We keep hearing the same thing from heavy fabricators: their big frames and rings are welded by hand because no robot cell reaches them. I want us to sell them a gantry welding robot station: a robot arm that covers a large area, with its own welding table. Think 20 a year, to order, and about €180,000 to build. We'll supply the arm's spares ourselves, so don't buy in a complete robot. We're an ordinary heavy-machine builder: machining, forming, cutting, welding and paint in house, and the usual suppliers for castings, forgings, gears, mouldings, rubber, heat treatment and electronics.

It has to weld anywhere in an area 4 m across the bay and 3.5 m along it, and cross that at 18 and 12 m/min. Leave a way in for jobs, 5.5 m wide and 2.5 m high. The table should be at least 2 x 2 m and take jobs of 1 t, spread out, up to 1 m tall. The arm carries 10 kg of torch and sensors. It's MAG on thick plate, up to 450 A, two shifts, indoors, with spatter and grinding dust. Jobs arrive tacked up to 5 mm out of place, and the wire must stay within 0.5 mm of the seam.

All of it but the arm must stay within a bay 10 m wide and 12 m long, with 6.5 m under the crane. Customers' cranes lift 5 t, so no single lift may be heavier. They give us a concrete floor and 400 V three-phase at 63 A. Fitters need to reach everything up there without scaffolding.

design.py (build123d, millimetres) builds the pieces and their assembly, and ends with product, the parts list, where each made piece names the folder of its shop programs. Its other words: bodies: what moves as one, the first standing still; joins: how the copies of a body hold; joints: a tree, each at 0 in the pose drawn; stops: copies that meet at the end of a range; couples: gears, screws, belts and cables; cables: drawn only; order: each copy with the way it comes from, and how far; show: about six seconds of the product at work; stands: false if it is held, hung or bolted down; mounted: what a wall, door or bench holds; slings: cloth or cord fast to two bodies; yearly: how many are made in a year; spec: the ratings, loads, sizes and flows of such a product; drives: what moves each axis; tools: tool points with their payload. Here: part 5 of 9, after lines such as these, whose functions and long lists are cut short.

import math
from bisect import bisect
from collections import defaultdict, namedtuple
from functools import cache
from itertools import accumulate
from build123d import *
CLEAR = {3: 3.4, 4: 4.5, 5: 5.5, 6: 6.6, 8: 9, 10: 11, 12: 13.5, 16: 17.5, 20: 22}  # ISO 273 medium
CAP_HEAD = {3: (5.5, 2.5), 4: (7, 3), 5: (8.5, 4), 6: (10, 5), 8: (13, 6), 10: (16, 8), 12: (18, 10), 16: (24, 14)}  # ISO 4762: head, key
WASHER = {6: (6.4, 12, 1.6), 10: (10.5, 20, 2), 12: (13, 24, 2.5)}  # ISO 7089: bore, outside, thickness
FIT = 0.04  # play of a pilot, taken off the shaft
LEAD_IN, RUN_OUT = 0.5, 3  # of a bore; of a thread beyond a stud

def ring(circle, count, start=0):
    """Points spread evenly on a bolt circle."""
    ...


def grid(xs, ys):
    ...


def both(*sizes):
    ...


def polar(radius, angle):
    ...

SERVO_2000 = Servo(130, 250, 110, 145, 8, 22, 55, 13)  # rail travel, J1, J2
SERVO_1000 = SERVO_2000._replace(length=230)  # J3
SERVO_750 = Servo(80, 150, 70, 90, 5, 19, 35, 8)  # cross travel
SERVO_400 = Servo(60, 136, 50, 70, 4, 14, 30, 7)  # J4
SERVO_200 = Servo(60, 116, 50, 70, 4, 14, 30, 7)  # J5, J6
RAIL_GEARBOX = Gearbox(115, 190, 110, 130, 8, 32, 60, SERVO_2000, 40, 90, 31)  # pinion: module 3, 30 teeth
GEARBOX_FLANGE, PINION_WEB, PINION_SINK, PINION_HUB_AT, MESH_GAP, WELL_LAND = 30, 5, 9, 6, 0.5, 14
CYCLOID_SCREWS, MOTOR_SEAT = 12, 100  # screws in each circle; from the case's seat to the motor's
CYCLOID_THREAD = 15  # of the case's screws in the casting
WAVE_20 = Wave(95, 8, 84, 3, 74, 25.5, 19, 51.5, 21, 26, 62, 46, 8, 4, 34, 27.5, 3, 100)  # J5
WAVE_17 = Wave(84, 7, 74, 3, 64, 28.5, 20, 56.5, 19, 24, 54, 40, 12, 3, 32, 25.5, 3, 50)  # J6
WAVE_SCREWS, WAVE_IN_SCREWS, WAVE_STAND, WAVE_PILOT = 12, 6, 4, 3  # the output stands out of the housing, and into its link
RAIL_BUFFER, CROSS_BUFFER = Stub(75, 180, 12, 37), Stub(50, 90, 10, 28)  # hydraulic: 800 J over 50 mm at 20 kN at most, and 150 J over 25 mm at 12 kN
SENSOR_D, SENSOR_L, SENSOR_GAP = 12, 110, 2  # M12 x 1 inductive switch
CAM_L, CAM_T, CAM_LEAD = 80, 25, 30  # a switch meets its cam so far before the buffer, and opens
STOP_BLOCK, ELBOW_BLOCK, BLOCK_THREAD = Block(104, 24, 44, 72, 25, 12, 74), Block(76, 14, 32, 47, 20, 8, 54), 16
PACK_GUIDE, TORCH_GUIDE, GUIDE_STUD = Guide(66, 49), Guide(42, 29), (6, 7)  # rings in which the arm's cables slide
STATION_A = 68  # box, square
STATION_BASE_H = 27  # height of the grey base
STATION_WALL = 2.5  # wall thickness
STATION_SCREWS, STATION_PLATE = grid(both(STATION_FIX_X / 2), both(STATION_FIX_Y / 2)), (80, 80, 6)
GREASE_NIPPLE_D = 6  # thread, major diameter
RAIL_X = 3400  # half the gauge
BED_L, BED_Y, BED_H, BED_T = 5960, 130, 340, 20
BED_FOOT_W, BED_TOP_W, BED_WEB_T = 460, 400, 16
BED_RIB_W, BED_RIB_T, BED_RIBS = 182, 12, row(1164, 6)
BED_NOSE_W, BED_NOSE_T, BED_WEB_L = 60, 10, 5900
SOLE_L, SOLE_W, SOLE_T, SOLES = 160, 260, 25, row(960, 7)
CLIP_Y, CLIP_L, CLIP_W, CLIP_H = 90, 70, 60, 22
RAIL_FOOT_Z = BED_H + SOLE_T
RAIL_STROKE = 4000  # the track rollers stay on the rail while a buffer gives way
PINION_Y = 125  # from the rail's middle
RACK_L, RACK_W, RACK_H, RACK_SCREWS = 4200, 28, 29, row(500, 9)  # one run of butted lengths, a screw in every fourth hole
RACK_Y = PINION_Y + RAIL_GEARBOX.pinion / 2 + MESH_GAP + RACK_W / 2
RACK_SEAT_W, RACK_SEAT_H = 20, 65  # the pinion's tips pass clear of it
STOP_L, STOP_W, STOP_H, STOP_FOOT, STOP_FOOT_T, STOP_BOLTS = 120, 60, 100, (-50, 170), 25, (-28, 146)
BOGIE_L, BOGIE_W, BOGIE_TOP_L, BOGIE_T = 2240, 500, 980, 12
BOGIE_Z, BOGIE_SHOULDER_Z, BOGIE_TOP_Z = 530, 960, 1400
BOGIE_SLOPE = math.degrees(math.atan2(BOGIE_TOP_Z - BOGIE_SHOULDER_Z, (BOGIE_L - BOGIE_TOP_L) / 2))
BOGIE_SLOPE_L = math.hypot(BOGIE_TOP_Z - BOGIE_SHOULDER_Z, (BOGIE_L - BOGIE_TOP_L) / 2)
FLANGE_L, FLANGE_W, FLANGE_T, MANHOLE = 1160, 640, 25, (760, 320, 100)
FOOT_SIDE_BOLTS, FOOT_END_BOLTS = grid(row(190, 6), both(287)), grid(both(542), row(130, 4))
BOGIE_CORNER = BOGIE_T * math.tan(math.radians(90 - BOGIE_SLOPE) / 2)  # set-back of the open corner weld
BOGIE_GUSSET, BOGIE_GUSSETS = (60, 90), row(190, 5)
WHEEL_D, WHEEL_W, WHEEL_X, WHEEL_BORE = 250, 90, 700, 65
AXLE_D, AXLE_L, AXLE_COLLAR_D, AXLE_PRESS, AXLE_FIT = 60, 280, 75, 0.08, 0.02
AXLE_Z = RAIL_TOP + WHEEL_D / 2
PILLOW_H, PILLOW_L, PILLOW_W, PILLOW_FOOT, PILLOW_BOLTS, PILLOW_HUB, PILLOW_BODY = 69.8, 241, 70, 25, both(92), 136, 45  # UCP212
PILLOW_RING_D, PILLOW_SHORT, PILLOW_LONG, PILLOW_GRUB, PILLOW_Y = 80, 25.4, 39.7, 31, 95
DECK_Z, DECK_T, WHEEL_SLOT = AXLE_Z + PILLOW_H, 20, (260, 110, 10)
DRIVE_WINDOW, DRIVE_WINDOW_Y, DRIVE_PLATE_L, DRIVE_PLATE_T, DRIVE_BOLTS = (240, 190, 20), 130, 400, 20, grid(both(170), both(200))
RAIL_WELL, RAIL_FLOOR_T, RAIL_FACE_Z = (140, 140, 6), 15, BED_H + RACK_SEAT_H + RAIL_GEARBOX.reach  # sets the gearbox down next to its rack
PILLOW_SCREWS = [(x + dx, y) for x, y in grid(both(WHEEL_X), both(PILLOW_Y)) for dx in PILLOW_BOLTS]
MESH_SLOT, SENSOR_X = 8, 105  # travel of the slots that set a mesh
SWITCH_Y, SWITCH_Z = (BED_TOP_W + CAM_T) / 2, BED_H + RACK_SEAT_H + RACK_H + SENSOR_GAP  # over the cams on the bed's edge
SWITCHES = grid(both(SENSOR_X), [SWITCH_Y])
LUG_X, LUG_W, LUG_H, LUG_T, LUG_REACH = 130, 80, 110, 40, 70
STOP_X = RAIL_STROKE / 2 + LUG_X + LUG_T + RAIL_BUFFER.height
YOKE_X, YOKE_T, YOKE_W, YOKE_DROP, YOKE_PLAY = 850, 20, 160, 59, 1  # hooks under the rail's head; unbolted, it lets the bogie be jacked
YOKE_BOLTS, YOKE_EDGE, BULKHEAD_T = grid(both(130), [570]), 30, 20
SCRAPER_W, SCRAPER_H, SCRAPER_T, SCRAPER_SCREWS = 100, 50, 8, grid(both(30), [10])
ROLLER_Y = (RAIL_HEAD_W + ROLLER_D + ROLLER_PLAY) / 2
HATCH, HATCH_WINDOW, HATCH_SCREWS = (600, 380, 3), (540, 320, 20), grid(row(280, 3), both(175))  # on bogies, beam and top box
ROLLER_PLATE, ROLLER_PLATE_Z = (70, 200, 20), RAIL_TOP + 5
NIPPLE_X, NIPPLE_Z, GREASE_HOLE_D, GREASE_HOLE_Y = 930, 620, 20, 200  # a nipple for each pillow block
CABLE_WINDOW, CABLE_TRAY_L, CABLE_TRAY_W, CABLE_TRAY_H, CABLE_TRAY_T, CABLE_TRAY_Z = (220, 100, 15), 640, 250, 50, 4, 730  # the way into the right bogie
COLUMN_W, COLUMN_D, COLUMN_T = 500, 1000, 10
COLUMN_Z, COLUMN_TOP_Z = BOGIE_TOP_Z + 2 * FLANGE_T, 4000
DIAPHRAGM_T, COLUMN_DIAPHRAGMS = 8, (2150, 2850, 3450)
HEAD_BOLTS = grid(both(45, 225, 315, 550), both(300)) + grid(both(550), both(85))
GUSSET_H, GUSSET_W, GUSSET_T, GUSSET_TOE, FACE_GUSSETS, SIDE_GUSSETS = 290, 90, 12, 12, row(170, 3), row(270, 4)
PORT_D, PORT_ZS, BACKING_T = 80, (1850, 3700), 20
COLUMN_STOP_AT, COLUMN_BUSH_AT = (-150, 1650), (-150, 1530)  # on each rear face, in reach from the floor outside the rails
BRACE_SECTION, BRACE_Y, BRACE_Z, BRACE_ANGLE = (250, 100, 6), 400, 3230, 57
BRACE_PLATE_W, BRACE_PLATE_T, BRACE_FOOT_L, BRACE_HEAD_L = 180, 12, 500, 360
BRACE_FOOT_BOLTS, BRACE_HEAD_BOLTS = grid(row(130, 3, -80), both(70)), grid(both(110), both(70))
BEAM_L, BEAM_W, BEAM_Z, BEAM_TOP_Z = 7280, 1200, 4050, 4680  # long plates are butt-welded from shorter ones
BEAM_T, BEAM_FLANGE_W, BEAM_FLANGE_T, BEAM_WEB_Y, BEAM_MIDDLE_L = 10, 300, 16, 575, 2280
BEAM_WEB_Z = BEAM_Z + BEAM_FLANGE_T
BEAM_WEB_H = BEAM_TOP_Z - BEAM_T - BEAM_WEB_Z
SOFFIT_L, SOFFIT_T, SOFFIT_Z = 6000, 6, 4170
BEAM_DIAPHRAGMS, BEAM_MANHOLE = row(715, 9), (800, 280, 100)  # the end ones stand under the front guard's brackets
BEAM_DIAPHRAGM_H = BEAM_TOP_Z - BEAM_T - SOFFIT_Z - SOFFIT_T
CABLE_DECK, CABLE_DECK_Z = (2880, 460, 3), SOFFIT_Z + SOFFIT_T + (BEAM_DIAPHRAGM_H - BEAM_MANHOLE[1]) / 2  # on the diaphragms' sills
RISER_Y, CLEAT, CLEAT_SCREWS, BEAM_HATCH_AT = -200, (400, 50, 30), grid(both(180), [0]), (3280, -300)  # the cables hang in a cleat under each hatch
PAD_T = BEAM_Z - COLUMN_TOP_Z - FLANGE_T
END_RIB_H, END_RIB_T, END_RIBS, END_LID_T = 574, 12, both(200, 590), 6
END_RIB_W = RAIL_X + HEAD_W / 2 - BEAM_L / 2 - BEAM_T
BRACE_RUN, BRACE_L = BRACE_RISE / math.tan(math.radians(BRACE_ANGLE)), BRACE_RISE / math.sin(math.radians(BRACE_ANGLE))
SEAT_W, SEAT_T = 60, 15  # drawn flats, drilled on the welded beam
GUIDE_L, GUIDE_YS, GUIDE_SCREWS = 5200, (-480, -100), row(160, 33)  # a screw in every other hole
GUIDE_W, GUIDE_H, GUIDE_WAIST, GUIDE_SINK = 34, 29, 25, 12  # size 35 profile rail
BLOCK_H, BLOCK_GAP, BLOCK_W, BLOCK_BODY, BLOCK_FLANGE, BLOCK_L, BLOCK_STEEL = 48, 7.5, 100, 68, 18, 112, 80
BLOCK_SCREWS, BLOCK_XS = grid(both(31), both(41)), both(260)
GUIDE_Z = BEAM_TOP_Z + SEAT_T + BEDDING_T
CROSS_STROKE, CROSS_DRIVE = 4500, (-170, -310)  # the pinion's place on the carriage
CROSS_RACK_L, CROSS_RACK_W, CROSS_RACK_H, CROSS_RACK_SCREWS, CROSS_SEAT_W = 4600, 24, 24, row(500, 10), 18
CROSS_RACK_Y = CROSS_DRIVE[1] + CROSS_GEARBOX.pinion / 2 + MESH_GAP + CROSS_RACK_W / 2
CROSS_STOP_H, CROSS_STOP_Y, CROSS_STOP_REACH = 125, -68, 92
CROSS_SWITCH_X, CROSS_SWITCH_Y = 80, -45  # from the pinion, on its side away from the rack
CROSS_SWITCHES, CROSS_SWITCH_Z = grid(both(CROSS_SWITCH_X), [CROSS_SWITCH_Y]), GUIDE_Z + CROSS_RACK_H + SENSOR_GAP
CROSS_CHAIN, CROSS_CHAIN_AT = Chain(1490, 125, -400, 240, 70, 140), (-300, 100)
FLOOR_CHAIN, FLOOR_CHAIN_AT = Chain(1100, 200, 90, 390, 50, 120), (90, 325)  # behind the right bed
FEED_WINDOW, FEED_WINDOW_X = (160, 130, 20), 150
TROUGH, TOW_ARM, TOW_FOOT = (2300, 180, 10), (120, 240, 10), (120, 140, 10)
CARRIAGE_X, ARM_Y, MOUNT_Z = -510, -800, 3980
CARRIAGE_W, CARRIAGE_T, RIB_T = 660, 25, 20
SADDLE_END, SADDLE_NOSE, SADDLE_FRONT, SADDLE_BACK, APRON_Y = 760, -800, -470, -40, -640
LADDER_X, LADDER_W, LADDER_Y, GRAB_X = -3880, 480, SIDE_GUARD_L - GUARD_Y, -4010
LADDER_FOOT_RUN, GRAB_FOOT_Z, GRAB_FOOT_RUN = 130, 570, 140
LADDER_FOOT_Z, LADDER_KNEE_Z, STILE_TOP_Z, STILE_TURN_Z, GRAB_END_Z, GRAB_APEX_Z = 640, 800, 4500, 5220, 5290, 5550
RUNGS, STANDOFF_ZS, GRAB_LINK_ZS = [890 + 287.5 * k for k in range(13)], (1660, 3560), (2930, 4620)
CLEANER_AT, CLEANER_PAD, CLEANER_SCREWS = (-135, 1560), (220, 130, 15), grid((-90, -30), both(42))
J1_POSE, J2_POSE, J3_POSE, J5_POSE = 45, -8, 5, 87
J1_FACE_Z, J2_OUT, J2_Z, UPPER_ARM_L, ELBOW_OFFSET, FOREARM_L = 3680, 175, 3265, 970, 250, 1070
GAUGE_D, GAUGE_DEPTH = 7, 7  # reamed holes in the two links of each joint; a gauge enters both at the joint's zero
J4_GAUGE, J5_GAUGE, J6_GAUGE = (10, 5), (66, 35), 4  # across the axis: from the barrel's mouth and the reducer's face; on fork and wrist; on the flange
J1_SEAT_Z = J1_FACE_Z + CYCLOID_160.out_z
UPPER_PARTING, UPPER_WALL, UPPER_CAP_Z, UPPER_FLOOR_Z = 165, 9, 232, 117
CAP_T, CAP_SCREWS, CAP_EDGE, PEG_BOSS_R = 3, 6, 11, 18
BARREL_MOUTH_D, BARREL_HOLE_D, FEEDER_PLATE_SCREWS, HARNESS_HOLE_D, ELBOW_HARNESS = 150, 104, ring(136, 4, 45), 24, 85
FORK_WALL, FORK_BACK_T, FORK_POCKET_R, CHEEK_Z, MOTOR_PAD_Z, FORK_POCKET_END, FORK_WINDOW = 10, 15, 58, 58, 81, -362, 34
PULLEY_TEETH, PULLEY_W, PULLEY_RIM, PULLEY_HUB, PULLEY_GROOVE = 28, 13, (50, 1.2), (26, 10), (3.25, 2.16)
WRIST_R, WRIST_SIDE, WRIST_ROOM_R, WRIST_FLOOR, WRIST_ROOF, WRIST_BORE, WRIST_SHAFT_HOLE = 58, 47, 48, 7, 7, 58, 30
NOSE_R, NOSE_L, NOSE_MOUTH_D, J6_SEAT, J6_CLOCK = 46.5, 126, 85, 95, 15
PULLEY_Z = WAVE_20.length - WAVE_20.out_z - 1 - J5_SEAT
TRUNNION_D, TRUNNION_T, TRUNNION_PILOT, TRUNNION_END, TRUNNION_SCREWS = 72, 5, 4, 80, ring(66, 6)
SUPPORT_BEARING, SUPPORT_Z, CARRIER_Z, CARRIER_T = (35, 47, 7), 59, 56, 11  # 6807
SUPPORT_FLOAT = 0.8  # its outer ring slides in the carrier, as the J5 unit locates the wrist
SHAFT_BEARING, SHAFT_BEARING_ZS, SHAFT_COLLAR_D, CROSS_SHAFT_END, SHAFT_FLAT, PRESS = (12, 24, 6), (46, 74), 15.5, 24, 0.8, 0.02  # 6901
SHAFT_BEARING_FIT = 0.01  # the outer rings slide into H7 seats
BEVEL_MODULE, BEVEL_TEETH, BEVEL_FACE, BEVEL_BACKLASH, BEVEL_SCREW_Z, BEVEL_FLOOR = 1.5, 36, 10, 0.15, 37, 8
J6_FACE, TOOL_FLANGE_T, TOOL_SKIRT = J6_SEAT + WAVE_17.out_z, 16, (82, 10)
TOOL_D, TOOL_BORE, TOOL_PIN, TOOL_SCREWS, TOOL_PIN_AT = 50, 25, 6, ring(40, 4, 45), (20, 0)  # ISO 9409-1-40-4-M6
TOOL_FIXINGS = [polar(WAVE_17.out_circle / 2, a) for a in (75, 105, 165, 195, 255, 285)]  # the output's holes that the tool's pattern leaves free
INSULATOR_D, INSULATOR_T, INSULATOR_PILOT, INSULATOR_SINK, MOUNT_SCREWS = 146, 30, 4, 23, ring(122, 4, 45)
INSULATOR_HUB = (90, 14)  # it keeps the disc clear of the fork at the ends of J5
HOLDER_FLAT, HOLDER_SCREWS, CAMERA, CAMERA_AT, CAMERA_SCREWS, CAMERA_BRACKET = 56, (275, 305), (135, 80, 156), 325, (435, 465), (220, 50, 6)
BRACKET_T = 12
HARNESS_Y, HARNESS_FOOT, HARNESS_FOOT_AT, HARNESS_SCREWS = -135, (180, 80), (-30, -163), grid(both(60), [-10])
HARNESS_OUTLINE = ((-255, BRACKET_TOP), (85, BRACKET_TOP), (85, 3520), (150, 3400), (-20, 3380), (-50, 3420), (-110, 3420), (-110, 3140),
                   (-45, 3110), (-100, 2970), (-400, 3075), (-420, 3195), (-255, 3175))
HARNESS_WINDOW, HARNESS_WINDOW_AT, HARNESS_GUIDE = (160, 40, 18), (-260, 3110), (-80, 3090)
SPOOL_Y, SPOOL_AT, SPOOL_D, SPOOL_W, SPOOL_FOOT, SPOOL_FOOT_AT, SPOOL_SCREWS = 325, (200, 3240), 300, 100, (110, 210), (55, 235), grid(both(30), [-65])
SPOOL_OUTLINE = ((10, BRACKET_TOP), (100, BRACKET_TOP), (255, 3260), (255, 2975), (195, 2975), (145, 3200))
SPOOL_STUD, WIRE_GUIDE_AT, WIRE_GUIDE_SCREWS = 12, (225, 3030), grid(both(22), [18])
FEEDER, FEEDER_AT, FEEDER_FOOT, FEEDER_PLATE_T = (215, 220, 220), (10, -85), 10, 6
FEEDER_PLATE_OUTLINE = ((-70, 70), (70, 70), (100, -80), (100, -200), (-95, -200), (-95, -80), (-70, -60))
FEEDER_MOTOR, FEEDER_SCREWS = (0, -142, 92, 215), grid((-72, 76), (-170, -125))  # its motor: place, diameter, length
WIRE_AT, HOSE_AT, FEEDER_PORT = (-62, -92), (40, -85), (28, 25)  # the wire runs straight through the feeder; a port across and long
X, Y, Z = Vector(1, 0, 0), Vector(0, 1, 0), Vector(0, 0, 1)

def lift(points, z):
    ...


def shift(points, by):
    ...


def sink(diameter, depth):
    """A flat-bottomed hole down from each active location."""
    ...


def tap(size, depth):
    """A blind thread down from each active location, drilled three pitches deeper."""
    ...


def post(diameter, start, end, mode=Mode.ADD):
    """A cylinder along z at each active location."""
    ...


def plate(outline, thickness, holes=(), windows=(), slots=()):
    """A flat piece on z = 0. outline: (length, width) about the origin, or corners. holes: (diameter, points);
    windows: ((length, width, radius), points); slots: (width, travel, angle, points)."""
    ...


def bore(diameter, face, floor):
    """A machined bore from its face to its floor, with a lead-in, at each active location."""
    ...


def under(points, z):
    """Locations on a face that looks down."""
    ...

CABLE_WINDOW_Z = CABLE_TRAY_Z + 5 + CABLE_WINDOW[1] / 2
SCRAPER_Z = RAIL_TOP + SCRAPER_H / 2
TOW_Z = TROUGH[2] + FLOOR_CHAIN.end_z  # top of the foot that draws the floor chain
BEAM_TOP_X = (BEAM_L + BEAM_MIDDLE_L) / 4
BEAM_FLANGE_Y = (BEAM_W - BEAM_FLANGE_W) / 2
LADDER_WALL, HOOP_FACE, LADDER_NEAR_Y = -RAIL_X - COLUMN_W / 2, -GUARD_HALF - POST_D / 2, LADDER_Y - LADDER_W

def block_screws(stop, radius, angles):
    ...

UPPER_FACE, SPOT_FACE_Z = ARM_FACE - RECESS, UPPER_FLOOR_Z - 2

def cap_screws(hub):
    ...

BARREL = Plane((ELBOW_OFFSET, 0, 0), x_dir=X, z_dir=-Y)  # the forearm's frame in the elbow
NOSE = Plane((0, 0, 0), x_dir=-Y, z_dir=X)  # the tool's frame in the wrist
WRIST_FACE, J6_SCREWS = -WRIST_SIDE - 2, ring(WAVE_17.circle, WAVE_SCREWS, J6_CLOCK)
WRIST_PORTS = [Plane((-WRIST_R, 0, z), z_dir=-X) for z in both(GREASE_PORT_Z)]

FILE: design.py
def make_wrist():
    with BuildPart() as part:
        post(2 * WRIST_R, WRIST_FACE, WRIST_SIDE)
        with Locations(NOSE):
            post(2 * NOSE_R, 0, NOSE_L)
        post(2 * WRIST_ROOM_R, WRIST_FLOOR - WRIST_SIDE, WRIST_SIDE - WRIST_ROOF, Mode.SUBTRACT)
        Hole(WRIST_SHAFT_HOLE / 2)
        bore(WRIST_BORE, WRIST_SIDE, 0)
        bore(WAVE_20.out_d, WRIST_FACE, -WRIST_SIDE)
        with Locations(*lift(ring(WAVE_20.out_circle, WAVE_20.out_count), WRIST_FLOOR - WRIST_SIDE)):
            sink(CLEAR[WAVE_20.out_screw], WRIST_FLOOR)
        with Locations(*lift(TRUNNION_SCREWS, WRIST_SIDE)):
            sink(3, WRIST_ROOF)
        with Locations(NOSE):
            bore(NOSE_MOUTH_D, NOSE_L, J6_SEAT)
            bore(WAVE_17.body, J6_SEAT, J6_SEAT - WAVE_17.depth)
            post(WAVE_17.body + 2, 0, J6_SEAT - WAVE_17.depth, Mode.SUBTRACT)
            with Locations(*lift(J6_SCREWS, J6_SEAT)):
                tap(WAVE_17.screw, 7)
        with Locations(Plane((0, WRIST_R, J5_GAUGE[1]), z_dir=Y), Plane((J6_FACE + J6_GAUGE, NOSE_R, 0), z_dir=Y)):
            sink(GAUGE_D, GAUGE_DEPTH)
        with Locations(*WRIST_PORTS):
            sink(GREASE_NIPPLE_D, WRIST_R - WRIST_ROOM_R + 1)
    return part.part


def make_trunnion():
    """Carries the wrist's far side, and the cross shaft inside."""
    inside, outside, width = SHAFT_BEARING
    low, high = SHAFT_BEARING_ZS
    with BuildPart() as part:
        post(WRIST_BORE - FIT, WRIST_SIDE - TRUNNION_PILOT, WRIST_SIDE)
        post(SUPPORT_BEARING[0] - 1, WRIST_SIDE, TRUNNION_END)
        chamfer([part.edges().sort_by(Axis.Z)[k] for k in (0, -1)], LEAD_IN)
        post(TRUNNION_D, WRIST_SIDE, WRIST_SIDE + TRUNNION_T)
        post(SUPPORT_BEARING[0] + 3, WRIST_SIDE, SUPPORT_Z)
        post(SUPPORT_BEARING[0] + PRESS / 2, SUPPORT_Z, SUPPORT_Z + SUPPORT_BEARING[2] + 1)
        Hole(outside / 2 - 2)
        bore(outside + SHAFT_BEARING_FIT, WRIST_SIDE - TRUNNION_PILOT, low + width)
        bore(outside + SHAFT_BEARING_FIT, TRUNNION_END, high)
        with Locations(*TRUNNION_SCREWS):
            Hole(CLEAR[3] / 2)
    return part.part


def make_bearing_carrier():
    with BuildPart() as part:
        post(WAVE_20.body - FIT, CARRIER_Z, CHEEK_Z)
        chamfer(part.edges().sort_by(Axis.Z)[0], LEAD_IN)
        post(WAVE_20.od, CHEEK_Z, CHEEK_Z + CARRIER_T)
        Hole(SUPPORT_BEARING[1] / 2 - 2)
        bore(SUPPORT_BEARING[1] + FIT / 2, CARRIER_Z, SUPPORT_Z + SUPPORT_BEARING[2] + SUPPORT_FLOAT)
        with Locations(*ring(WAVE_20.circle, WAVE_SCREWS // 2)):
            Hole(CLEAR[3] / 2)
    return part.part


PULLEY_HUB_Z, SHAFT_FLATS = PULLEY_Z - PULLEY_HUB[1], (BEVEL_SCREW_Z, PULLEY_Z - PULLEY_HUB[1] / 2)


def make_cross_shaft():
    with BuildPart() as part:
        post(SHAFT_BEARING[0] + PRESS / 2, CROSS_SHAFT_END, PULLEY_Z + PULLEY_W)
        chamfer(part.edges().filter_by(GeomType.CIRCLE), LEAD_IN)
        post(SHAFT_COLLAR_D, TRUNNION_END, PULLEY_HUB_Z)
        with Locations(*[(-SHAFT_BEARING[0] / 2, 0, z) for z in SHAFT_FLATS]):
            Box(2 * SHAFT_FLAT, SHAFT_BEARING[0], 6, mode=Mode.SUBTRACT)
    return part.part


TOOL_FIXING_T = 7  # under the heads of the screws in the tool flange


def make_tool_flange():
    """From the output of J6 on z = 0."""
    skirt, height = TOOL_SKIRT
    with BuildPart() as part:
        post(TOOL_D, 0, TOOL_FLANGE_T)
        chamfer(part.edges().sort_by(Axis.Z)[-1], LEAD_IN)
        post(skirt, -WAVE_PILOT, height)
        bore(WAVE_17.out_d, -WAVE_PILOT, 0)
        bore(TOOL_BORE, TOOL_FLANGE_T, 0)
        with Locations(*lift(TOOL_FIXINGS, TOOL_FLANGE_T)):
            sink(CLEAR[3], TOOL_FLANGE_T)
            sink(CAP_HEAD[3][0] + 0.5, TOOL_FLANGE_T - TOOL_FIXING_T)
        with Locations(*lift(TOOL_SCREWS, TOOL_FLANGE_T)):
            sink(6, TOOL_FLANGE_T)
        with Locations((*TOOL_PIN_AT, TOOL_FLANGE_T)):
            sink(TOOL_PIN, 8)
        with Locations(Plane((-skirt / 2, 0, J6_GAUGE), z_dir=-X)):
            sink(GAUGE_D, GAUGE_DEPTH)
    return part.part


def make_insulator():
    """Keeps the welding current out of the wrist."""
    with BuildPart() as part:
        post(INSULATOR_D, INSULATOR_HUB[1], INSULATOR_T)
        post(TOOL_BORE - FIT, -INSULATOR_PILOT, 0)
        chamfer(part.edges().filter_by(GeomType.CIRCLE).filter_by(lambda e: e.radius > TOOL_D or e.center().Z < 0), LEAD_IN)
        post(INSULATOR_HUB[0], 0, INSULATOR_HUB[1])
        with Locations(*lift(TOOL_SCREWS, INSULATOR_T)):
            sink(CLEAR[6], INSULATOR_T)
            sink(WASHER[6][1] + 1, INSULATOR_SINK)
        with Locations(*under([TOOL_PIN_AT], 0)):
            sink(TOOL_PIN, 9)
        with Locations(*MOUNT_SCREWS):
            Hole(8 / 2)
    return part.part


def make_camera_bracket():
    length, width, thickness = CAMERA_BRACKET
    start = HOLDER_SCREWS[0] - 15
    return plate([(start, -width / 2), (start + length, -width / 2), (start + length, width / 2), (start, width / 2)], thickness,
                 [(CLEAR[6], grid(HOLDER_SCREWS + CAMERA_SCREWS, [0]))])


def make_feeder_plate():
    x, y, diameter, _ = FEEDER_MOTOR
    return plate(FEEDER_PLATE_OUTLINE, FEEDER_PLATE_T, [(CLEAR[6], FEEDER_PLATE_SCREWS + FEEDER_SCREWS), (diameter + 2, [(x, y)]), (FEEDER_PORT[0] + 2, [WIRE_AT])])


def make_harness_bracket():
    return plate(HARNESS_OUTLINE, BRACKET_T, [(GUIDE_STUD[0], [HARNESS_GUIDE])], [(HARNESS_WINDOW, [HARNESS_WINDOW_AT])])


def make_harness_foot():
    return plate(HARNESS_FOOT, BRACKET_T, [(CLEAR[8], HARNESS_SCREWS)])


def make_spool_bracket():
    return plate(SPOOL_OUTLINE, BRACKET_T, [(SPOOL_STUD, [SPOOL_AT]), (6, shift([(x, -y) for x, y in WIRE_GUIDE_SCREWS], WIRE_GUIDE_AT))])


def make_spool_foot():
    return plate(SPOOL_FOOT, BRACKET_T, [(CLEAR[8], SPOOL_SCREWS)])


# ======== Layout: where each copy stands, what it moves with, how it is joined, and in which order
AT, BODIES, JOINS, SCREWS = defaultdict(list), defaultdict(list), [], {}
SCREW_STANDARDS = {"Cap screw": "ISO4762", "Button screw": "ISO7380", "Bolt": "ISO4017", "Set screw": "ISO4026"}
ALONG_RAIL, OVER = Rot(0, 0, -90), Rot(180, 0, 0)


def lay(origin, x_dir, z_dir):
    return Plane(origin, x_dir=x_dir, z_dir=z_dir).location


def stand(middle, along, thickness):
    """A plate on edge, its x along that way and its y up."""
    return lay(middle, along, along.cross(Z)) * Pos(0, 0, -thickness / 2)


def flip(x_side, y_side, origin, thickness):
    """A plate laid flat and turned over as needed, so that its x and y run toward those sides."""
    return lay(Vector(origin) + Z * thickness / 2, X * x_side, Z * x_side * y_side) * Pos(0, 0, -thickness / 2)


def over(points, z, frame=Location()):
    return [frame * Pos(x, y, z) for x, y in points]


def beneath(points, z, frame=Location()):
    return [frame * place for place in under(points, z)]


def spot(frame, *point):
    return [round(v, 3) for v in (frame * Pos(*point)).position]


def heading(frame, way=Z):
    return [round(v, 6) + 0.0 for v in (frame * Pos(way)).position - frame.position]


class Stage:
    """One unit of the machine, built up in a frame of its own."""

    def __init__(self, name, body, frame=Location()):
        self.name, self.body, self.frame, self.steps = name, body, frame, []

    def copy(self, name, place, body=None):
        AT[name].append(self.frame * place)
        BODIES[body or self.body].append(f"{name}-{len(AT[name])}")
        return BODIES[body or self.body][-1]

    def put(self, name, *places, way=None, travel=150, path=(), body=None, **joins):
        """Copies that come from the side `way`, along their own z, or back along a path of moves; joins name the copies that each is joined to."""
        copies, ways = [self.copy(name, place, body) for place in places], defaultdict(list)
        for copy, place in zip(copies, places):
            ways[tuple(heading(self.frame, way) if way else heading(self.frame * place))].append(copy)
        moves = {"path": [heading(self.frame, move) for move in path]}
        self.steps += [{"put": those, **(moves if path else {"from": list(side), "travel": travel})} for side, those in ways.items()]
        for kind, others in joins.items():
            join(copies, others, kind)
        return copies

    def screw(self, kind, size, length, places, body=None, **way_in):
        name = f"{kind} M{size}x{length}"
        SCREWS[name] = f"{SCREW_STANDARDS[kind]} M{size}x{length}"
        return self.put(name, *places, body=body, **{"travel": length + 2, **way_in})

    def unit(self, way, travel, *parts):
        """The parts of one bought unit, each as (name, place) or (name, place, body)."""
        copies = [self.copy(*part) for part in parts]
        self.steps.append({"put": copies, "from": heading(self.frame, way), "travel": travel})
        return copies

    def take(self, other, way, travel, **more):
        """Brings in a unit that was built aside."""
        self.steps += [{"group": other.name, "steps": other.steps}, {"put": ["@" + other.name], "from": heading(self.frame, way), "travel": travel, **more}]

    def pour(self, name, place, onto):
        """Resin that sets where it lies."""
        self.steps.append({"put": [copy := self.copy(name, place)], "in_place": "poured"})
        join([copy], onto, "glue")

    def aside(self, name, place=Location(), body=None):
        return Stage(f"{self.name}: {name}", body or self.body, self.frame * place)


def join(copies, others, kind="weld"):
    JOINS.extend([copy, other, kind] for copy in copies for other in others)


JOINTS, COUPLES = [], []


def hinge(name, on, frame, axis=Z, moves=None, **more):
    JOINTS.append({"name": name, "type": "hinge", "on": on, "moves": moves or name, "at": spot(frame, 0, 0, 0), "axis": heading(frame, axis), **more})


def fit_servo(stage, title, servo, place, rotor, length):
    """A motor on its seat, with its screws and the hinge of its rotor."""
    pair = stage.unit(-Vector(heading(place)), servo.reach + 20, (f"Servo {title}", place), (f"Servo rotor {title}", place, rotor))
    stage.screw("Cap screw", servo.screw, length, beneath(ring(servo.circle, 4, 45), -servo.flange, place))
    hinge(rotor, stage.body, stage.frame * place)
    return pair


def fit_rack_drive(stage, name, kind, box, title, place, thickness, joint, rack, sense):
    """Gearbox, motor and pinion on a floor of that thickness; the pinion turns with that sense as the joint advances."""
    pinion, rotor = f"{name} pinion", f"{name} rotor"
    _, hub, shaft = stage.unit(Z, box.reach + 100, (f"{kind} gearbox", place), (f"{kind} gearbox input", place, rotor), (f"{kind} gearbox output", place, pinion))
    stage.screw("Cap screw", box.screw, GEARBOX_SCREWS[kind], over(ring(box.circle, 4, 45), thickness, place))
    motor = fit_servo(stage, title, box.servo, place * Pos(0, 0, -box.length), rotor, SERVO_SCREWS[box.servo])
    gear = stage.put(f"{kind} pinion", place, body=pinion, travel=2 * box.face)
    stage.screw("Cap screw", 8, 20, [place * Pos(0, 0, box.reach - PINION_SINK)], pinion)
    hinge(pinion, stage.body, stage.frame * place)
    # Rack and pinion are bought as a set and run in the open, their mesh set by slots; they are drawn to the pitch line, without teeth
    COUPLES.extend([{"follows": pinion, "drive": joint, "ratio": sense * 360 / (math.pi * box.pinion), "between": gear + rack, "unit": True},
                    {"follows": rotor, "drive": pinion, "ratio": box.ratio, "between": [hub, shaft], "unit": True}])
    return motor


GEARBOX_SCREWS = {"Rail": 30, "Cross": 20}
SERVO_SCREWS = {SERVO_2000: 25, SERVO_1000: 25, SERVO_750: 16, SERVO_400: 16, SERVO_200: 12}
SITE, MOUNTED = Stage("station", "floor"), []


def build_track(name, x):
    s = Stage(f"{name} track", "floor", Pos(x, BED_Y) * ALONG_RAIL)
    foot = s.put("Bed foot", Pos())
    web = s.put("Bed web", stand((0, 0, BED_H / 2), X, BED_WEB_T), way=Z, weld=foot)
    ribs = s.put("Bed rib", *[stand((x, side * BED_WEB_T / 2, BED_H / 2), Y * side, BED_RIB_T) for x in BED_RIBS for side in (-1, 1)], way=Z, travel=BED_H, weld=foot + web)
    s.put("Bed nose", *[stand((x, 0, BED_H / 2), Y, BED_NOSE_T) for x in both((BED_WEB_L + BED_NOSE_T) / 2)], way=Z, travel=BED_H, weld=foot + web)
    top = s.put("Bed top", Pos(0, 0, BED_H - BED_T), weld=web + ribs)
    s.put("Sole plate", *over(grid(SOLES, [0]), BED_H), weld=top)
    s.put("Rack seat", Pos(0, RACK_Y, BED_H), weld=top)
    cams = both(RAIL_STROKE / 2 - CAM_LEAD + SENSOR_X + CAM_L / 2)
    s.put("Rail cam", *[stand((x, SWITCH_Y, (BED_H - BED_T + SWITCH_Z - SENSOR_GAP) / 2), X, CAM_T) for x in cams], way=Y, weld=top)
    rail = s.put("Crane rail", Pos(0, 0, RAIL_FOOT_Z))
    clips = [Pos(x, 0, RAIL_FOOT_Z) * Rot(0, 0, turn) * Pos(0, CLIP_Y) for x in SOLES for turn in (0, 180)]
    s.put("Rail clip", *clips, clamp=rail)
    s.screw("Bolt", 16, 45, [clip * Pos(0, 0, CLIP_H) for clip in clips])
    rack = s.put("Rail rack", Pos(0, RACK_Y, BED_H + RACK_SEAT_H))
    s.screw("Cap screw", 8, 35, over(grid(RACK_SCREWS, [RACK_Y]), BED_H + RACK_SEAT_H + RACK_H - 9))
    SITE.take(s, Z, 600)
    MOUNTED.extend(foot)
    return s.frame, rail, rack


def build_wheel_set(bogie, name, x, rail):
    s = bogie.aside(name, lay((x, 0, AXLE_Z), X, -Y), name)
    axle = s.put("Axle", Pos())
    wheel = s.put("Wheel", Pos(), way=-Z, travel=AXLE_L, press=axle)
    for turn in (0, 180):
        place = Rot(0, turn, 0) * Pos(0, 0, PILLOW_Y)
        s.unit(Vector(heading(place)), 100, ("Pillow block", place, "portal"), ("Pillow block ring", place))
        s.screw("Set screw", 10, 10, [place * lay((0, (AXLE_FIT - AXLE_D) / 2 - 10, PILLOW_GRUB), X, -Y)])
    bogie.take(s, -Z, 450)
    hinge(name, "portal", s.frame)
    COUPLES.append({"follows": name, "drive": "rail", "between": wheel + rail, "friction": True})


def fit_hatch(s, face, length):
    s.put("Hatch", face)
    s.screw("Button screw", 6, length, over(HATCH_SCREWS, HATCH[2], face))


LADDER_FEET = {name: [lay((x, y, z), Y, -X) for y, z in points] for name, x, points in (
    ("bogie", LADDER_WALL, [(LADDER_NEAR_Y, LADDER_FOOT_Z), (LADDER_Y, LADDER_FOOT_Z), (LADDER_Y, GRAB_FOOT_Z)]),
    ("column", LADDER_WALL, grid((LADDER_NEAR_Y, LADDER_Y), STANDOFF_ZS)), ("beam", LADDER_WALL, [(LADDER_NEAR_Y, STILE_TOP_Z)]),
    ("guard", HOOP_FACE, grid([LADDER_Y], (STILE_TURN_Z, GRAB_END_Z))))}


def weld_ladder_pads(s, name, onto):
    s.put("Ladder pad", *[s.frame.inverse() * place for place in LADDER_FEET[name]], weld=onto)


def weld_stop_plate(s, face, onto):
    s.put("Stop plate", face * Pos(0, 0, -STATION_PLATE[2]), weld=onto)


def fit_stop_station(s, face):
    base = s.put("Stop station base", face, travel=30)
    s.screw("Cap screw", 4, 8, over(STATION_SCREWS, STATION_WALL, face), travel=STATION_BASE_H + 10)
    s.put("Entry bush", *[face * lay((0, side * STATION_A / 2, STATION_BASE_H / 2), X, Y * side) for side in (-1, 1)], travel=20, press=base)
    s.unit(Vector(heading(face)), 30, *[(f"Stop station {part}", face) for part in ("lid", "collar", "head")])


def build_bogie(name, x, track):
    frame, rail, rack = track
    s, slopes = Stage(f"{name} bogie", "portal", Pos(x, 0) * ALONG_RAIL), {}
    deck = s.put("Bogie deck", Pos(0, 0, DECK_Z))
    sides = [s.put("Bogie side", stand((0, side * (BOGIE_W - BOGIE_T) / 2, 0), X, BOGIE_T), way=Y * side, weld=deck)[0] for side in (-1, 1)]
    s.put("Drive bearer", Pos(0, 0, BOGIE_Z), way=-Z, weld=sides)
    halves, bulkhead = [Rot(0, 0, turn) for turn in (180, 0)], YOKE_X + (YOKE_T + BULKHEAD_T) / 2
    rollers = [half * Pos(bulkhead + (BULKHEAD_T + ROLLER_PLATE[0]) / 2, 0, ROLLER_PLATE_Z) for half in halves]
    for half, place in zip(halves, rollers):
        s.put("Roller plate", place, way=-Z, weld=s.put("Bulkhead", half * stand((bulkhead, 0, 0), Y, BULKHEAD_T), way=-Z, travel=300, weld=deck + sides))
    for side in (-1, 1):
        end = s.put("Bogie cable end" if (name, side) == ("right", 1) else "Bogie end", stand((side * (BOGIE_L - BOGIE_T) / 2, 0, 0), Y * side, BOGIE_T), weld=sides)
        slope = Rot(0, 0, 90 - 90 * side) * Pos(BOGIE_TOP_L / 2, 0, BOGIE_TOP_Z) * Rot(0, BOGIE_SLOPE, 0)
        slopes[side] = slope * Pos((BOGIE_SLOPE_L - BOGIE_CORNER) / 2, 0)
        s.put("Bogie slope" if side > 0 else "Bogie rear slope", slopes[side] * Pos(0, 0, -BOGIE_T), weld=sides + end)
    flange = s.put("Bogie flange", Pos(0, 0, BOGIE_TOP_Z), weld=sides)
    for side, wall in zip((-1, 1), sides):
        s.put("Bogie gusset", *[stand((x, side * BOGIE_W / 2, BOGIE_TOP_Z), Y * side, GUSSET_T) for x in BOGIE_GUSSETS], way=Y * side, weld=flange + [wall])
    if name == "left":
        weld_ladder_pads(s, "bogie", sides[:1])
    else:
        end_x, y = FLOOR_CHAIN_AT[0] + FLOOR_CHAIN.end_x - BED_Y, FLOOR_CHAIN_AT[1]
        arm = s.put("Tow arm", stand((end_x, (BOGIE_W + TOW_ARM[2]) / 2, TOW_Z + TOW_ARM[1] / 2), X, TOW_ARM[2]), way=Y, weld=sides[1:])
        s.put("Tow foot", Pos(end_x, y, TOW_Z - TOW_FOOT[2]), way=-Z, weld=arm)
        s.put("Cable tray", Pos((BOGIE_L + CABLE_TRAY_L) / 2, 0, CABLE_TRAY_Z) * Rot(0, 0, 90), way=X, weld=end)
        s.steps += build_platform(sides)
        s.put("Bogie grommet", lay((BOGIE_L / 2, 0, CABLE_WINDOW_Z), Y, X), travel=50, press=end)
    s.put("Grease nipple", *[lay((x, side * BOGIE_W / 2, NIPPLE_Z), X, Y * side) for x in both(NIPPLE_X) for side in (-1, 1)], travel=20)
    for half in halves:
        s.put("Guide yoke", half * stand((YOKE_X, 0, 0), Y, YOKE_T), way=-Z, travel=300)
        s.screw("Bolt", 16, 40, over(YOKE_BOLTS, BULKHEAD_T, half * stand((bulkhead, 0, 0), Y, BULKHEAD_T)))
        s.put("Scraper", place := half * lay((YOKE_X - YOKE_T / 2, 0, SCRAPER_Z), -Y, -X))
        s.screw("Button screw", 6, 20, over(SCRAPER_SCREWS, SCRAPER_T, place))
    for end, x in (("rear", -WHEEL_X), ("front", WHEEL_X)):
        build_wheel_set(s, f"{name} {end} wheel", x, rail)
    s.screw("Bolt", 16, 45, beneath(PILLOW_SCREWS, DECK_Z - PILLOW_FOOT))
    for k, place in enumerate(stud for plate_place in rollers for stud in beneath(grid([0], both(ROLLER_Y)), 0, plate_place)):
        roller = f"{name} roller {k + 1}"
        s.unit(-Z, 60, ("Track roller stud", place), ("Track roller", place, roller))
        s.put("Roller nut", place * OVER * Pos(0, 0, ROLLER_PLATE[2]), path=[Z * 40, X * math.copysign(100, place.position.X), -Z * 200])
        hinge(roller, "portal", s.frame * place)

    d, underside, face = s.aside("drive"), BOGIE_Z - DRIVE_PLATE_T, Pos(0, PINION_Y, RAIL_FACE_Z) * OVER
    drive_plate = d.put("Drive plate", Pos(0, 0, underside))
    well = d.put("Rail well", lay((0, PINION_Y, (underside + RAIL_FACE_Z) / 2), Z, Y), way=-Z, weld=drive_plate)
    d.put("Rail well floor", face, weld=well)
    d.put("Buffer lug", *[stand((x, PINION_Y, underside), Y, LUG_T) for x in both(LUG_X + LUG_T / 2)], way=-Z, weld=drive_plate)
    buffers = d.put("Rail buffer", *[lay((side * (LUG_X + LUG_T), PINION_Y, underside - LUG_REACH), Y, X * side) for side in (-1, 1)], travel=40)
    d.put("Limit switch", *over(SWITCHES, SWITCH_Z))
    d.put("Switch nut", *beneath(SWITCHES, underside), travel=100)
    motor = fit_rack_drive(d, f"{name} rail", "Rail", RAIL_GEARBOX, "2 kW", face, RAIL_FLOOR_T, "rail", rack, -1)
    s.take(d, -Z, 600)
    s.screw("Bolt", 16, 40, beneath(DRIVE_BOLTS, underside))
    fit_hatch(s, slopes[-1], 12)
    SITE.take(s, -Y, BED_L / 2 + BOGIE_L)

    ends = [frame * Rot(0, 0, turn) * Pos(STOP_X, PINION_Y * side, BED_H) for turn, side in ((180, -1), (0, 1))]
    stops = []
    for k, end in enumerate(ends):
        e = SITE.aside(f"{name} stop {k + 1}", end)
        stops += e.put("End stop", Pos(0, 0, STOP_FOOT_T), weld=e.put("Stop foot", Pos()))
        SITE.take(e, Z, 200)
    SITE.screw("Bolt", 16, 45, [place for end in ends for place in over(grid(STOP_BOLTS, [0]), STOP_FOOT_T, end)])
    return motor, list(zip(buffers, stops))


def build_column(name, x, turn):
    """Its frame has +Y toward the other column."""
    s = Stage(f"{name} column", "portal", Pos(x, 0) * Rot(0, 0, turn))
    foot = s.put("Column foot", Pos(0, 0, COLUMN_Z - FLANGE_T))
    inner = s.put("Column inner wall", stand((0, (COLUMN_W - COLUMN_T) / 2, 0), X, COLUMN_T), way=Y, weld=foot)
    s.put("Brace backing", *[lay((x, COLUMN_W / 2 - COLUMN_T, BRACE_Z), Z, -Y) for x in both(BRACE_Y)], weld=inner)
    rear = 1 if turn > 0 else -1
    faces = [s.put("Column rear face" if side == rear else "Column face", stand((side * (COLUMN_D - COLUMN_T) / 2, 0, 0), Y, COLUMN_T), way=X * side, weld=foot + inner)[0]
             for side in (-1, 1)]
    s.put("Column diaphragm", *[Pos(0, 0, z) for z in COLUMN_DIAPHRAGMS], way=-Y, travel=COLUMN_W + 100, weld=inner + faces)
    outer = s.put("Column outer wall", stand((0, (COLUMN_T - COLUMN_W) / 2, 0), X, COLUMN_T), way=-Y, weld=foot + faces)
    head = s.put("Column head", Pos(0, 0, COLUMN_TOP_Z), weld=inner + faces + outer)
    for side, face, wall in zip((-1, 1), faces, outer + inner):
        s.put("Column gusset", *[stand((side * COLUMN_D / 2, y, COLUMN_TOP_Z), X * side, GUSSET_T) for y in FACE_GUSSETS], way=X * side, weld=head + [face])
        s.put("Column gusset", *[stand((x, side * COLUMN_W / 2, COLUMN_TOP_Z), Y * side, GUSSET_T) for x in SIDE_GUSSETS], way=Y * side, weld=head + [wall])
    if name == "left":
        s.put("Cleaner pad", lay((COLUMN_D / 2, *CLEANER_AT), Y, X), weld=faces[1:])
        weld_ladder_pads(s, "column", outer)
    SITE.take(s, Z, 200)
    s = Stage(name, "portal", s.frame)
    s.put("Port bush", *[lay((0, COLUMN_W / 2, z), X, Y) for z in PORT_ZS], travel=40, press=inner)
    s.put("Column bush", lay((rear * COLUMN_D / 2, *COLUMN_BUSH_AT), Y, X * rear), travel=40, press=[faces[rear > 0]])
    fit_stop_station(s, lay((rear * COLUMN_D / 2, *COLUMN_STOP_AT), Y * rear, X * rear))
    s.screw("Bolt", 20, 80, over(FOOT_SIDE_BOLTS, COLUMN_Z))
    for side in (-1, 1):
        s.put("Nut M20", *beneath([(x, y) for x, y in FOOT_SIDE_BOLTS if y * side > 0], BOGIE_TOP_Z), path=[-Z * 40, Y * side * 150])
    s.screw("Bolt", 20, 50, over(FOOT_END_BOLTS, COLUMN_Z))
    SITE.steps += s.steps
    return s.frame


def brace_column(name, frame):
    """Bolts the beam down on a column, and braces it."""
    s, slope = Stage(f"{name} knee", "portal", frame), Vector(0, *polar(1, BRACE_ANGLE))
    for out in (X, -X, Y, -Y):
        places = [(x, y) for x, y in HEAD_BOLTS if (Y * math.copysign(1, y) if abs(y) > COLUMN_W / 2 else X * math.copysign(1, x)) == out]
        s.screw("Bolt", 20, 45, beneath(places, COLUMN_TOP_Z), path=[-Z * 60, out * 300])
    for x in both(BRACE_Y):
        brace, start = s.aside(f"brace at {x}"), Vector(x, COLUMN_W / 2 + BRACE_PLATE_T, BRACE_Z)
        foot, head = lay(start - Y * BRACE_PLATE_T, Z, Y), lay(start + slope * BRACE_L + Z * BRACE_PLATE_T, Y, -Z)
        tube = brace.put("Brace", lay(start + slope * BRACE_L / 2, slope, X))
        brace.put("Brace foot", foot, way=-Y, weld=tube)
        brace.put("Brace head", head, way=Z, weld=tube)
        s.take(brace, (Y - Z).normalized(), 300)
        s.screw("Bolt", 16, 40, over(BRACE_FOOT_BOLTS, BRACE_PLATE_T, foot), travel=150)
        s.screw("Bolt", 16, 30, over(BRACE_HEAD_BOLTS, BRACE_PLATE_T, head))
    SITE.steps += s.steps

def build_beam():
    s, webs, flanges, ends, ribs = Stage("beam", "portal"), {}, {}, {}, {}
    middle = s.put("Beam top middle", Pos(0, 0, BEAM_TOP_Z - BEAM_T))
    tops = s.put("Beam top", *[flip(side, 1, (side * BEAM_TOP_X, 0, BEAM_TOP_Z - BEAM_T), BEAM_T) for side in (-1, 1)], way=Z, weld=middle)
    diaphragms = s.put("Beam diaphragm", *[stand((x, 0, BEAM_TOP_Z - BEAM_T - BEAM_DIAPHRAGM_H / 2), Y, DIAPHRAGM_T) for x in BEAM_DIAPHRAGMS], way=-Z)
    halves = {-1: diaphragms[:len(diaphragms) // 2 + 1], 1: diaphragms[len(diaphragms) // 2 + 1:]}
    for x, diaphragm in zip(BEAM_DIAPHRAGMS, diaphragms):
        join([diaphragm], middle if abs(x) < BEAM_MIDDLE_L / 2 else [tops[x > 0]])
    for side in (-1, 1):
        s.put("Cable deck", Pos(side * CABLE_DECK[0] / 2, 0, CABLE_DECK_Z), way=X * side, travel=CABLE_DECK[0] + 50, weld=halves[side])
    for side, across in grid((-1, 1), (-1, 1)):
        webs[side, across] = s.put("Beam web", stand((0, across * (BEAM_WEB_Y - BEAM_T / 2), BEAM_WEB_Z + BEAM_WEB_H / 2), X * side, BEAM_T), way=Y * across,
                                   weld=[tops[side > 0]] + middle + halves[side] + webs.get((-side, across), []))
    s.put("Soffit", Pos(0, 0, SOFFIT_Z), way=-Z, weld=sum(webs.values(), []))
    for side, across in grid((-1, 1), (-1, 1)):
        flanges[side, across] = s.put("Beam flange", flip(side, across, (0, across * BEAM_FLANGE_Y, BEAM_Z), BEAM_FLANGE_T), way=-Z,
                                      weld=webs[side, across] + flanges.get((-side, across), []))
    for side, top in zip((-1, 1), tops):
        ends[side] = s.put("Beam end", stand((side * (BEAM_L + BEAM_T) / 2, 0, (BEAM_Z + BEAM_TOP_Z) / 2), Y * side, BEAM_T), weld=[top] + webs[side, -1] + webs[side, 1])
        pad = s.put("Beam pad", Pos(side * RAIL_X, 0, BEAM_Z - PAD_T) * ALONG_RAIL, way=-Z, weld=ends[side] + flanges[side, -1] + flanges[side, 1])
        x = side * (BEAM_L / 2 + BEAM_T + END_RIB_W / 2)
        ribs[side] = s.put("End rib", *[stand((x, y, BEAM_Z + END_RIB_H / 2), X, END_RIB_T) for y in END_RIBS], way=X * side, weld=ends[side] + pad)
        s.put("End lid", Pos(x, 0, BEAM_Z + END_RIB_H), weld=ends[side] + ribs[side])
    seats = s.put("Guide seat", *over(grid([0], GUIDE_YS), BEAM_TOP_Z), weld=tops + middle)
    rack_seat = s.put("Cross rack seat", Pos(CROSS_DRIVE[0], CROSS_RACK_Y, BEAM_TOP_Z), weld=tops + middle)
    buffers, cam_z = [], (BEAM_TOP_Z + CROSS_SWITCH_Z - SENSOR_GAP) / 2
    for side, reach, top in zip((-1, 1), (CARRIAGE_W / 2, SADDLE_END), tops):
        face, cam = (side * (CROSS_STROKE / 2 + x) for x in (reach + CROSS_BUFFER.height, CROSS_SWITCH_X + CAM_L / 2 - CAM_LEAD))
        s.put("Cross stop", lay((face, CROSS_STOP_Y, BEAM_TOP_Z), X * side, Z), weld=[top])
        s.put("Cross cam", stand((CROSS_DRIVE[0] + cam, CROSS_DRIVE[1] + CROSS_SWITCH_Y, cam_z), X, CAM_T), way=Z, weld=[top])
        buffers.append(lay((face, CROSS_STOP_Y, BEAM_TOP_Z + CROSS_STOP_REACH), Y, X * -side))
    build_decks(s, [tops[0], *middle, tops[1]], webs, ends, ribs)

    for y, seat in zip(GUIDE_YS, seats):
        s.pour("Guide bedding", Pos(0, y, BEAM_TOP_Z + SEAT_T), [seat])
    s.pour("Rack bedding", Pos(CROSS_DRIVE[0], CROSS_RACK_Y, BEAM_TOP_Z + SEAT_T), rack_seat)
    rack = s.put("Cross rack", Pos(CROSS_DRIVE[0], CROSS_RACK_Y, GUIDE_Z))
    s.screw("Cap screw", 6, 35, over(shift(grid(CROSS_RACK_SCREWS, [0]), (CROSS_DRIVE[0], CROSS_RACK_Y)), GUIDE_Z + CROSS_RACK_H - 7))
    s.put("Guide rail", *over(grid([0], GUIDE_YS), GUIDE_Z))
    s.screw("Cap screw", 8, 35, over(grid(GUIDE_SCREWS, GUIDE_YS), GUIDE_Z + GUIDE_H - GUIDE_SINK))
    for x in BLOCK_XS:
        s.put("Guide block", *over(grid([CARRIAGE_X + x], GUIDE_YS), GUIDE_Z), body="carriage", path=[X * (GUIDE_L / 2 - CARRIAGE_X - x + BLOCK_L / 2 + 10), Z * 200])
    buffers = s.put("Cross buffer", *buffers, travel=40)
    s.put("Beam grommet", *over(grid(both(FEED_WINDOW_X), CROSS_CHAIN_AT[1:]), BEAM_TOP_Z), press=middle)
    for side in (-1, 1):
        hatch, cleat = Pos(side * BEAM_HATCH_AT[0], BEAM_HATCH_AT[1], BEAM_TOP_Z), Pos(side * RAIL_X, RISER_Y, BEAM_Z)
        way_in = [Z * 300, hatch.position - cleat.position - Z * (BEAM_TOP_Z - BEAM_Z), Z * 500]
        s.put("Cable cleat", cleat, path=way_in)
        s.screw("Cap screw", 8, 45, over(CLEAT_SCREWS, CLEAT[2], cleat), path=way_in)
        fit_hatch(s, hatch, 12)
    SITE.take(s, Z, 200)
    return rack, buffers


# ---- The arm's frames
BASE = Pos(CARRIAGE_X, ARM_Y, J1_SEAT_Z)
ARM = Pos(CARRIAGE_X, ARM_Y) * Rot(0, 0, J1_POSE - 90)  # x forward, y to the far side
TURRET = ARM * lay((J2_OUT, 0, J2_Z), Z, Y)
UPPER = TURRET * Rot(0, 0, 180 - J2_POSE)
ELBOW = UPPER * Pos(UPPER_ARM_L, 0) * Rot(0, 0, -J3_POSE)
FORE = ELBOW * BARREL.location
FORK = FORE * lay((0, 0, FOREARM_L), Z, Y)
WRIST = FORK * Rot(0, 0, J5_POSE)
TOOL = WRIST * NOSE.location


def toward(frame, way=Z):
    return Vector(heading(frame, way))


def fit_cycloid(s, joint, unit, title, seat, output, driven, sense):
    """Reducer and motor on a casting's seat; the output turns with the driven body."""
    size, rotor = f"Reducer {unit.pilot}", f"{joint} rotor"
    _, shaft, disc = s.unit(toward(seat), MOTOR_SEAT + 40, (f"{size} case", seat), (f"{size} input", seat, rotor), (f"{size} output", output, driven))
    s.screw("Cap screw", unit.screw, unit.flange + CYCLOID_THREAD, over(ring(unit.circle, CYCLOID_SCREWS), unit.flange, seat))
    COUPLES.append({"follows": rotor, "drive": joint, "ratio": sense * unit.ratio, "between": [shaft, disc], "unit": True})
    return fit_servo(s, title, unit.servo, seat * Pos(0, 0, -MOTOR_SEAT), rotor, SERVO_SCREWS[unit.servo])


def fit_wave(s, size, seat, driver, driver_place, output, driven):
    return s.unit(toward(seat), 80, (f"Wave {size} housing", seat), (f"Wave {size} input", driver_place, driver), (f"Wave {size} output", output, driven))


def close_hub(s, hub, name):
    """Screws the upper arm to a reducer's output, and caps the opening."""
    unit, at = hub.reducer, UPPER * Pos(hub.x, 0)
    size, circle = unit.out_screw, ring(unit.out_circle, CYCLOID_SCREWS)
    s.put(f"Washer M{size}", *over(circle, SPOT_FACE_Z, at), body="upper arm")
    s.screw("Cap screw", size, {12: 40, 10: 35}[size], over(circle, SPOT_FACE_Z + WASHER[size][2], at), "upper arm")
    s.put(name, at * Pos(0, 0, UPPER_CAP_Z), body="upper arm")
    s.screw("Button screw", 5, 10, over(cap_screws(hub), UPPER_CAP_Z + CAP_T, at), "upper arm")


def fit_pulley(s, name, place, radius, body):
    pulley = s.put(name, place, body=body, travel=40)
    s.screw("Set screw", 4, 6, [place * lay((-radius - 6, 0, -PULLEY_HUB[1] / 2), Y, -X)], body)
    return pulley


def fit_blocks(s, name, stop, radius, angles, seat):
    s.put(name, *[seat * Rot(0, 0, angle) * stand((radius, 0, 0), Y, stop.thickness) for angle in angles], way=toward(seat), travel=80)
    s.screw("Cap screw", stop.screw, stop.foot + BLOCK_THREAD, [seat * place * Pos(0, 0, stop.foot) for place in block_screws(stop, radius, angles)])


def press_shaft_bearing(s, z, shaft):
    """It comes over the gear's end of the cross shaft."""
    place = FORK * Pos(0, 0, z)
    _, inner = s.unit(toward(FORK, -Z), z, ("Shaft bearing outer", place, "wrist"), ("Shaft bearing inner", place, "cross shaft"))
    join([inner], shaft, "press")
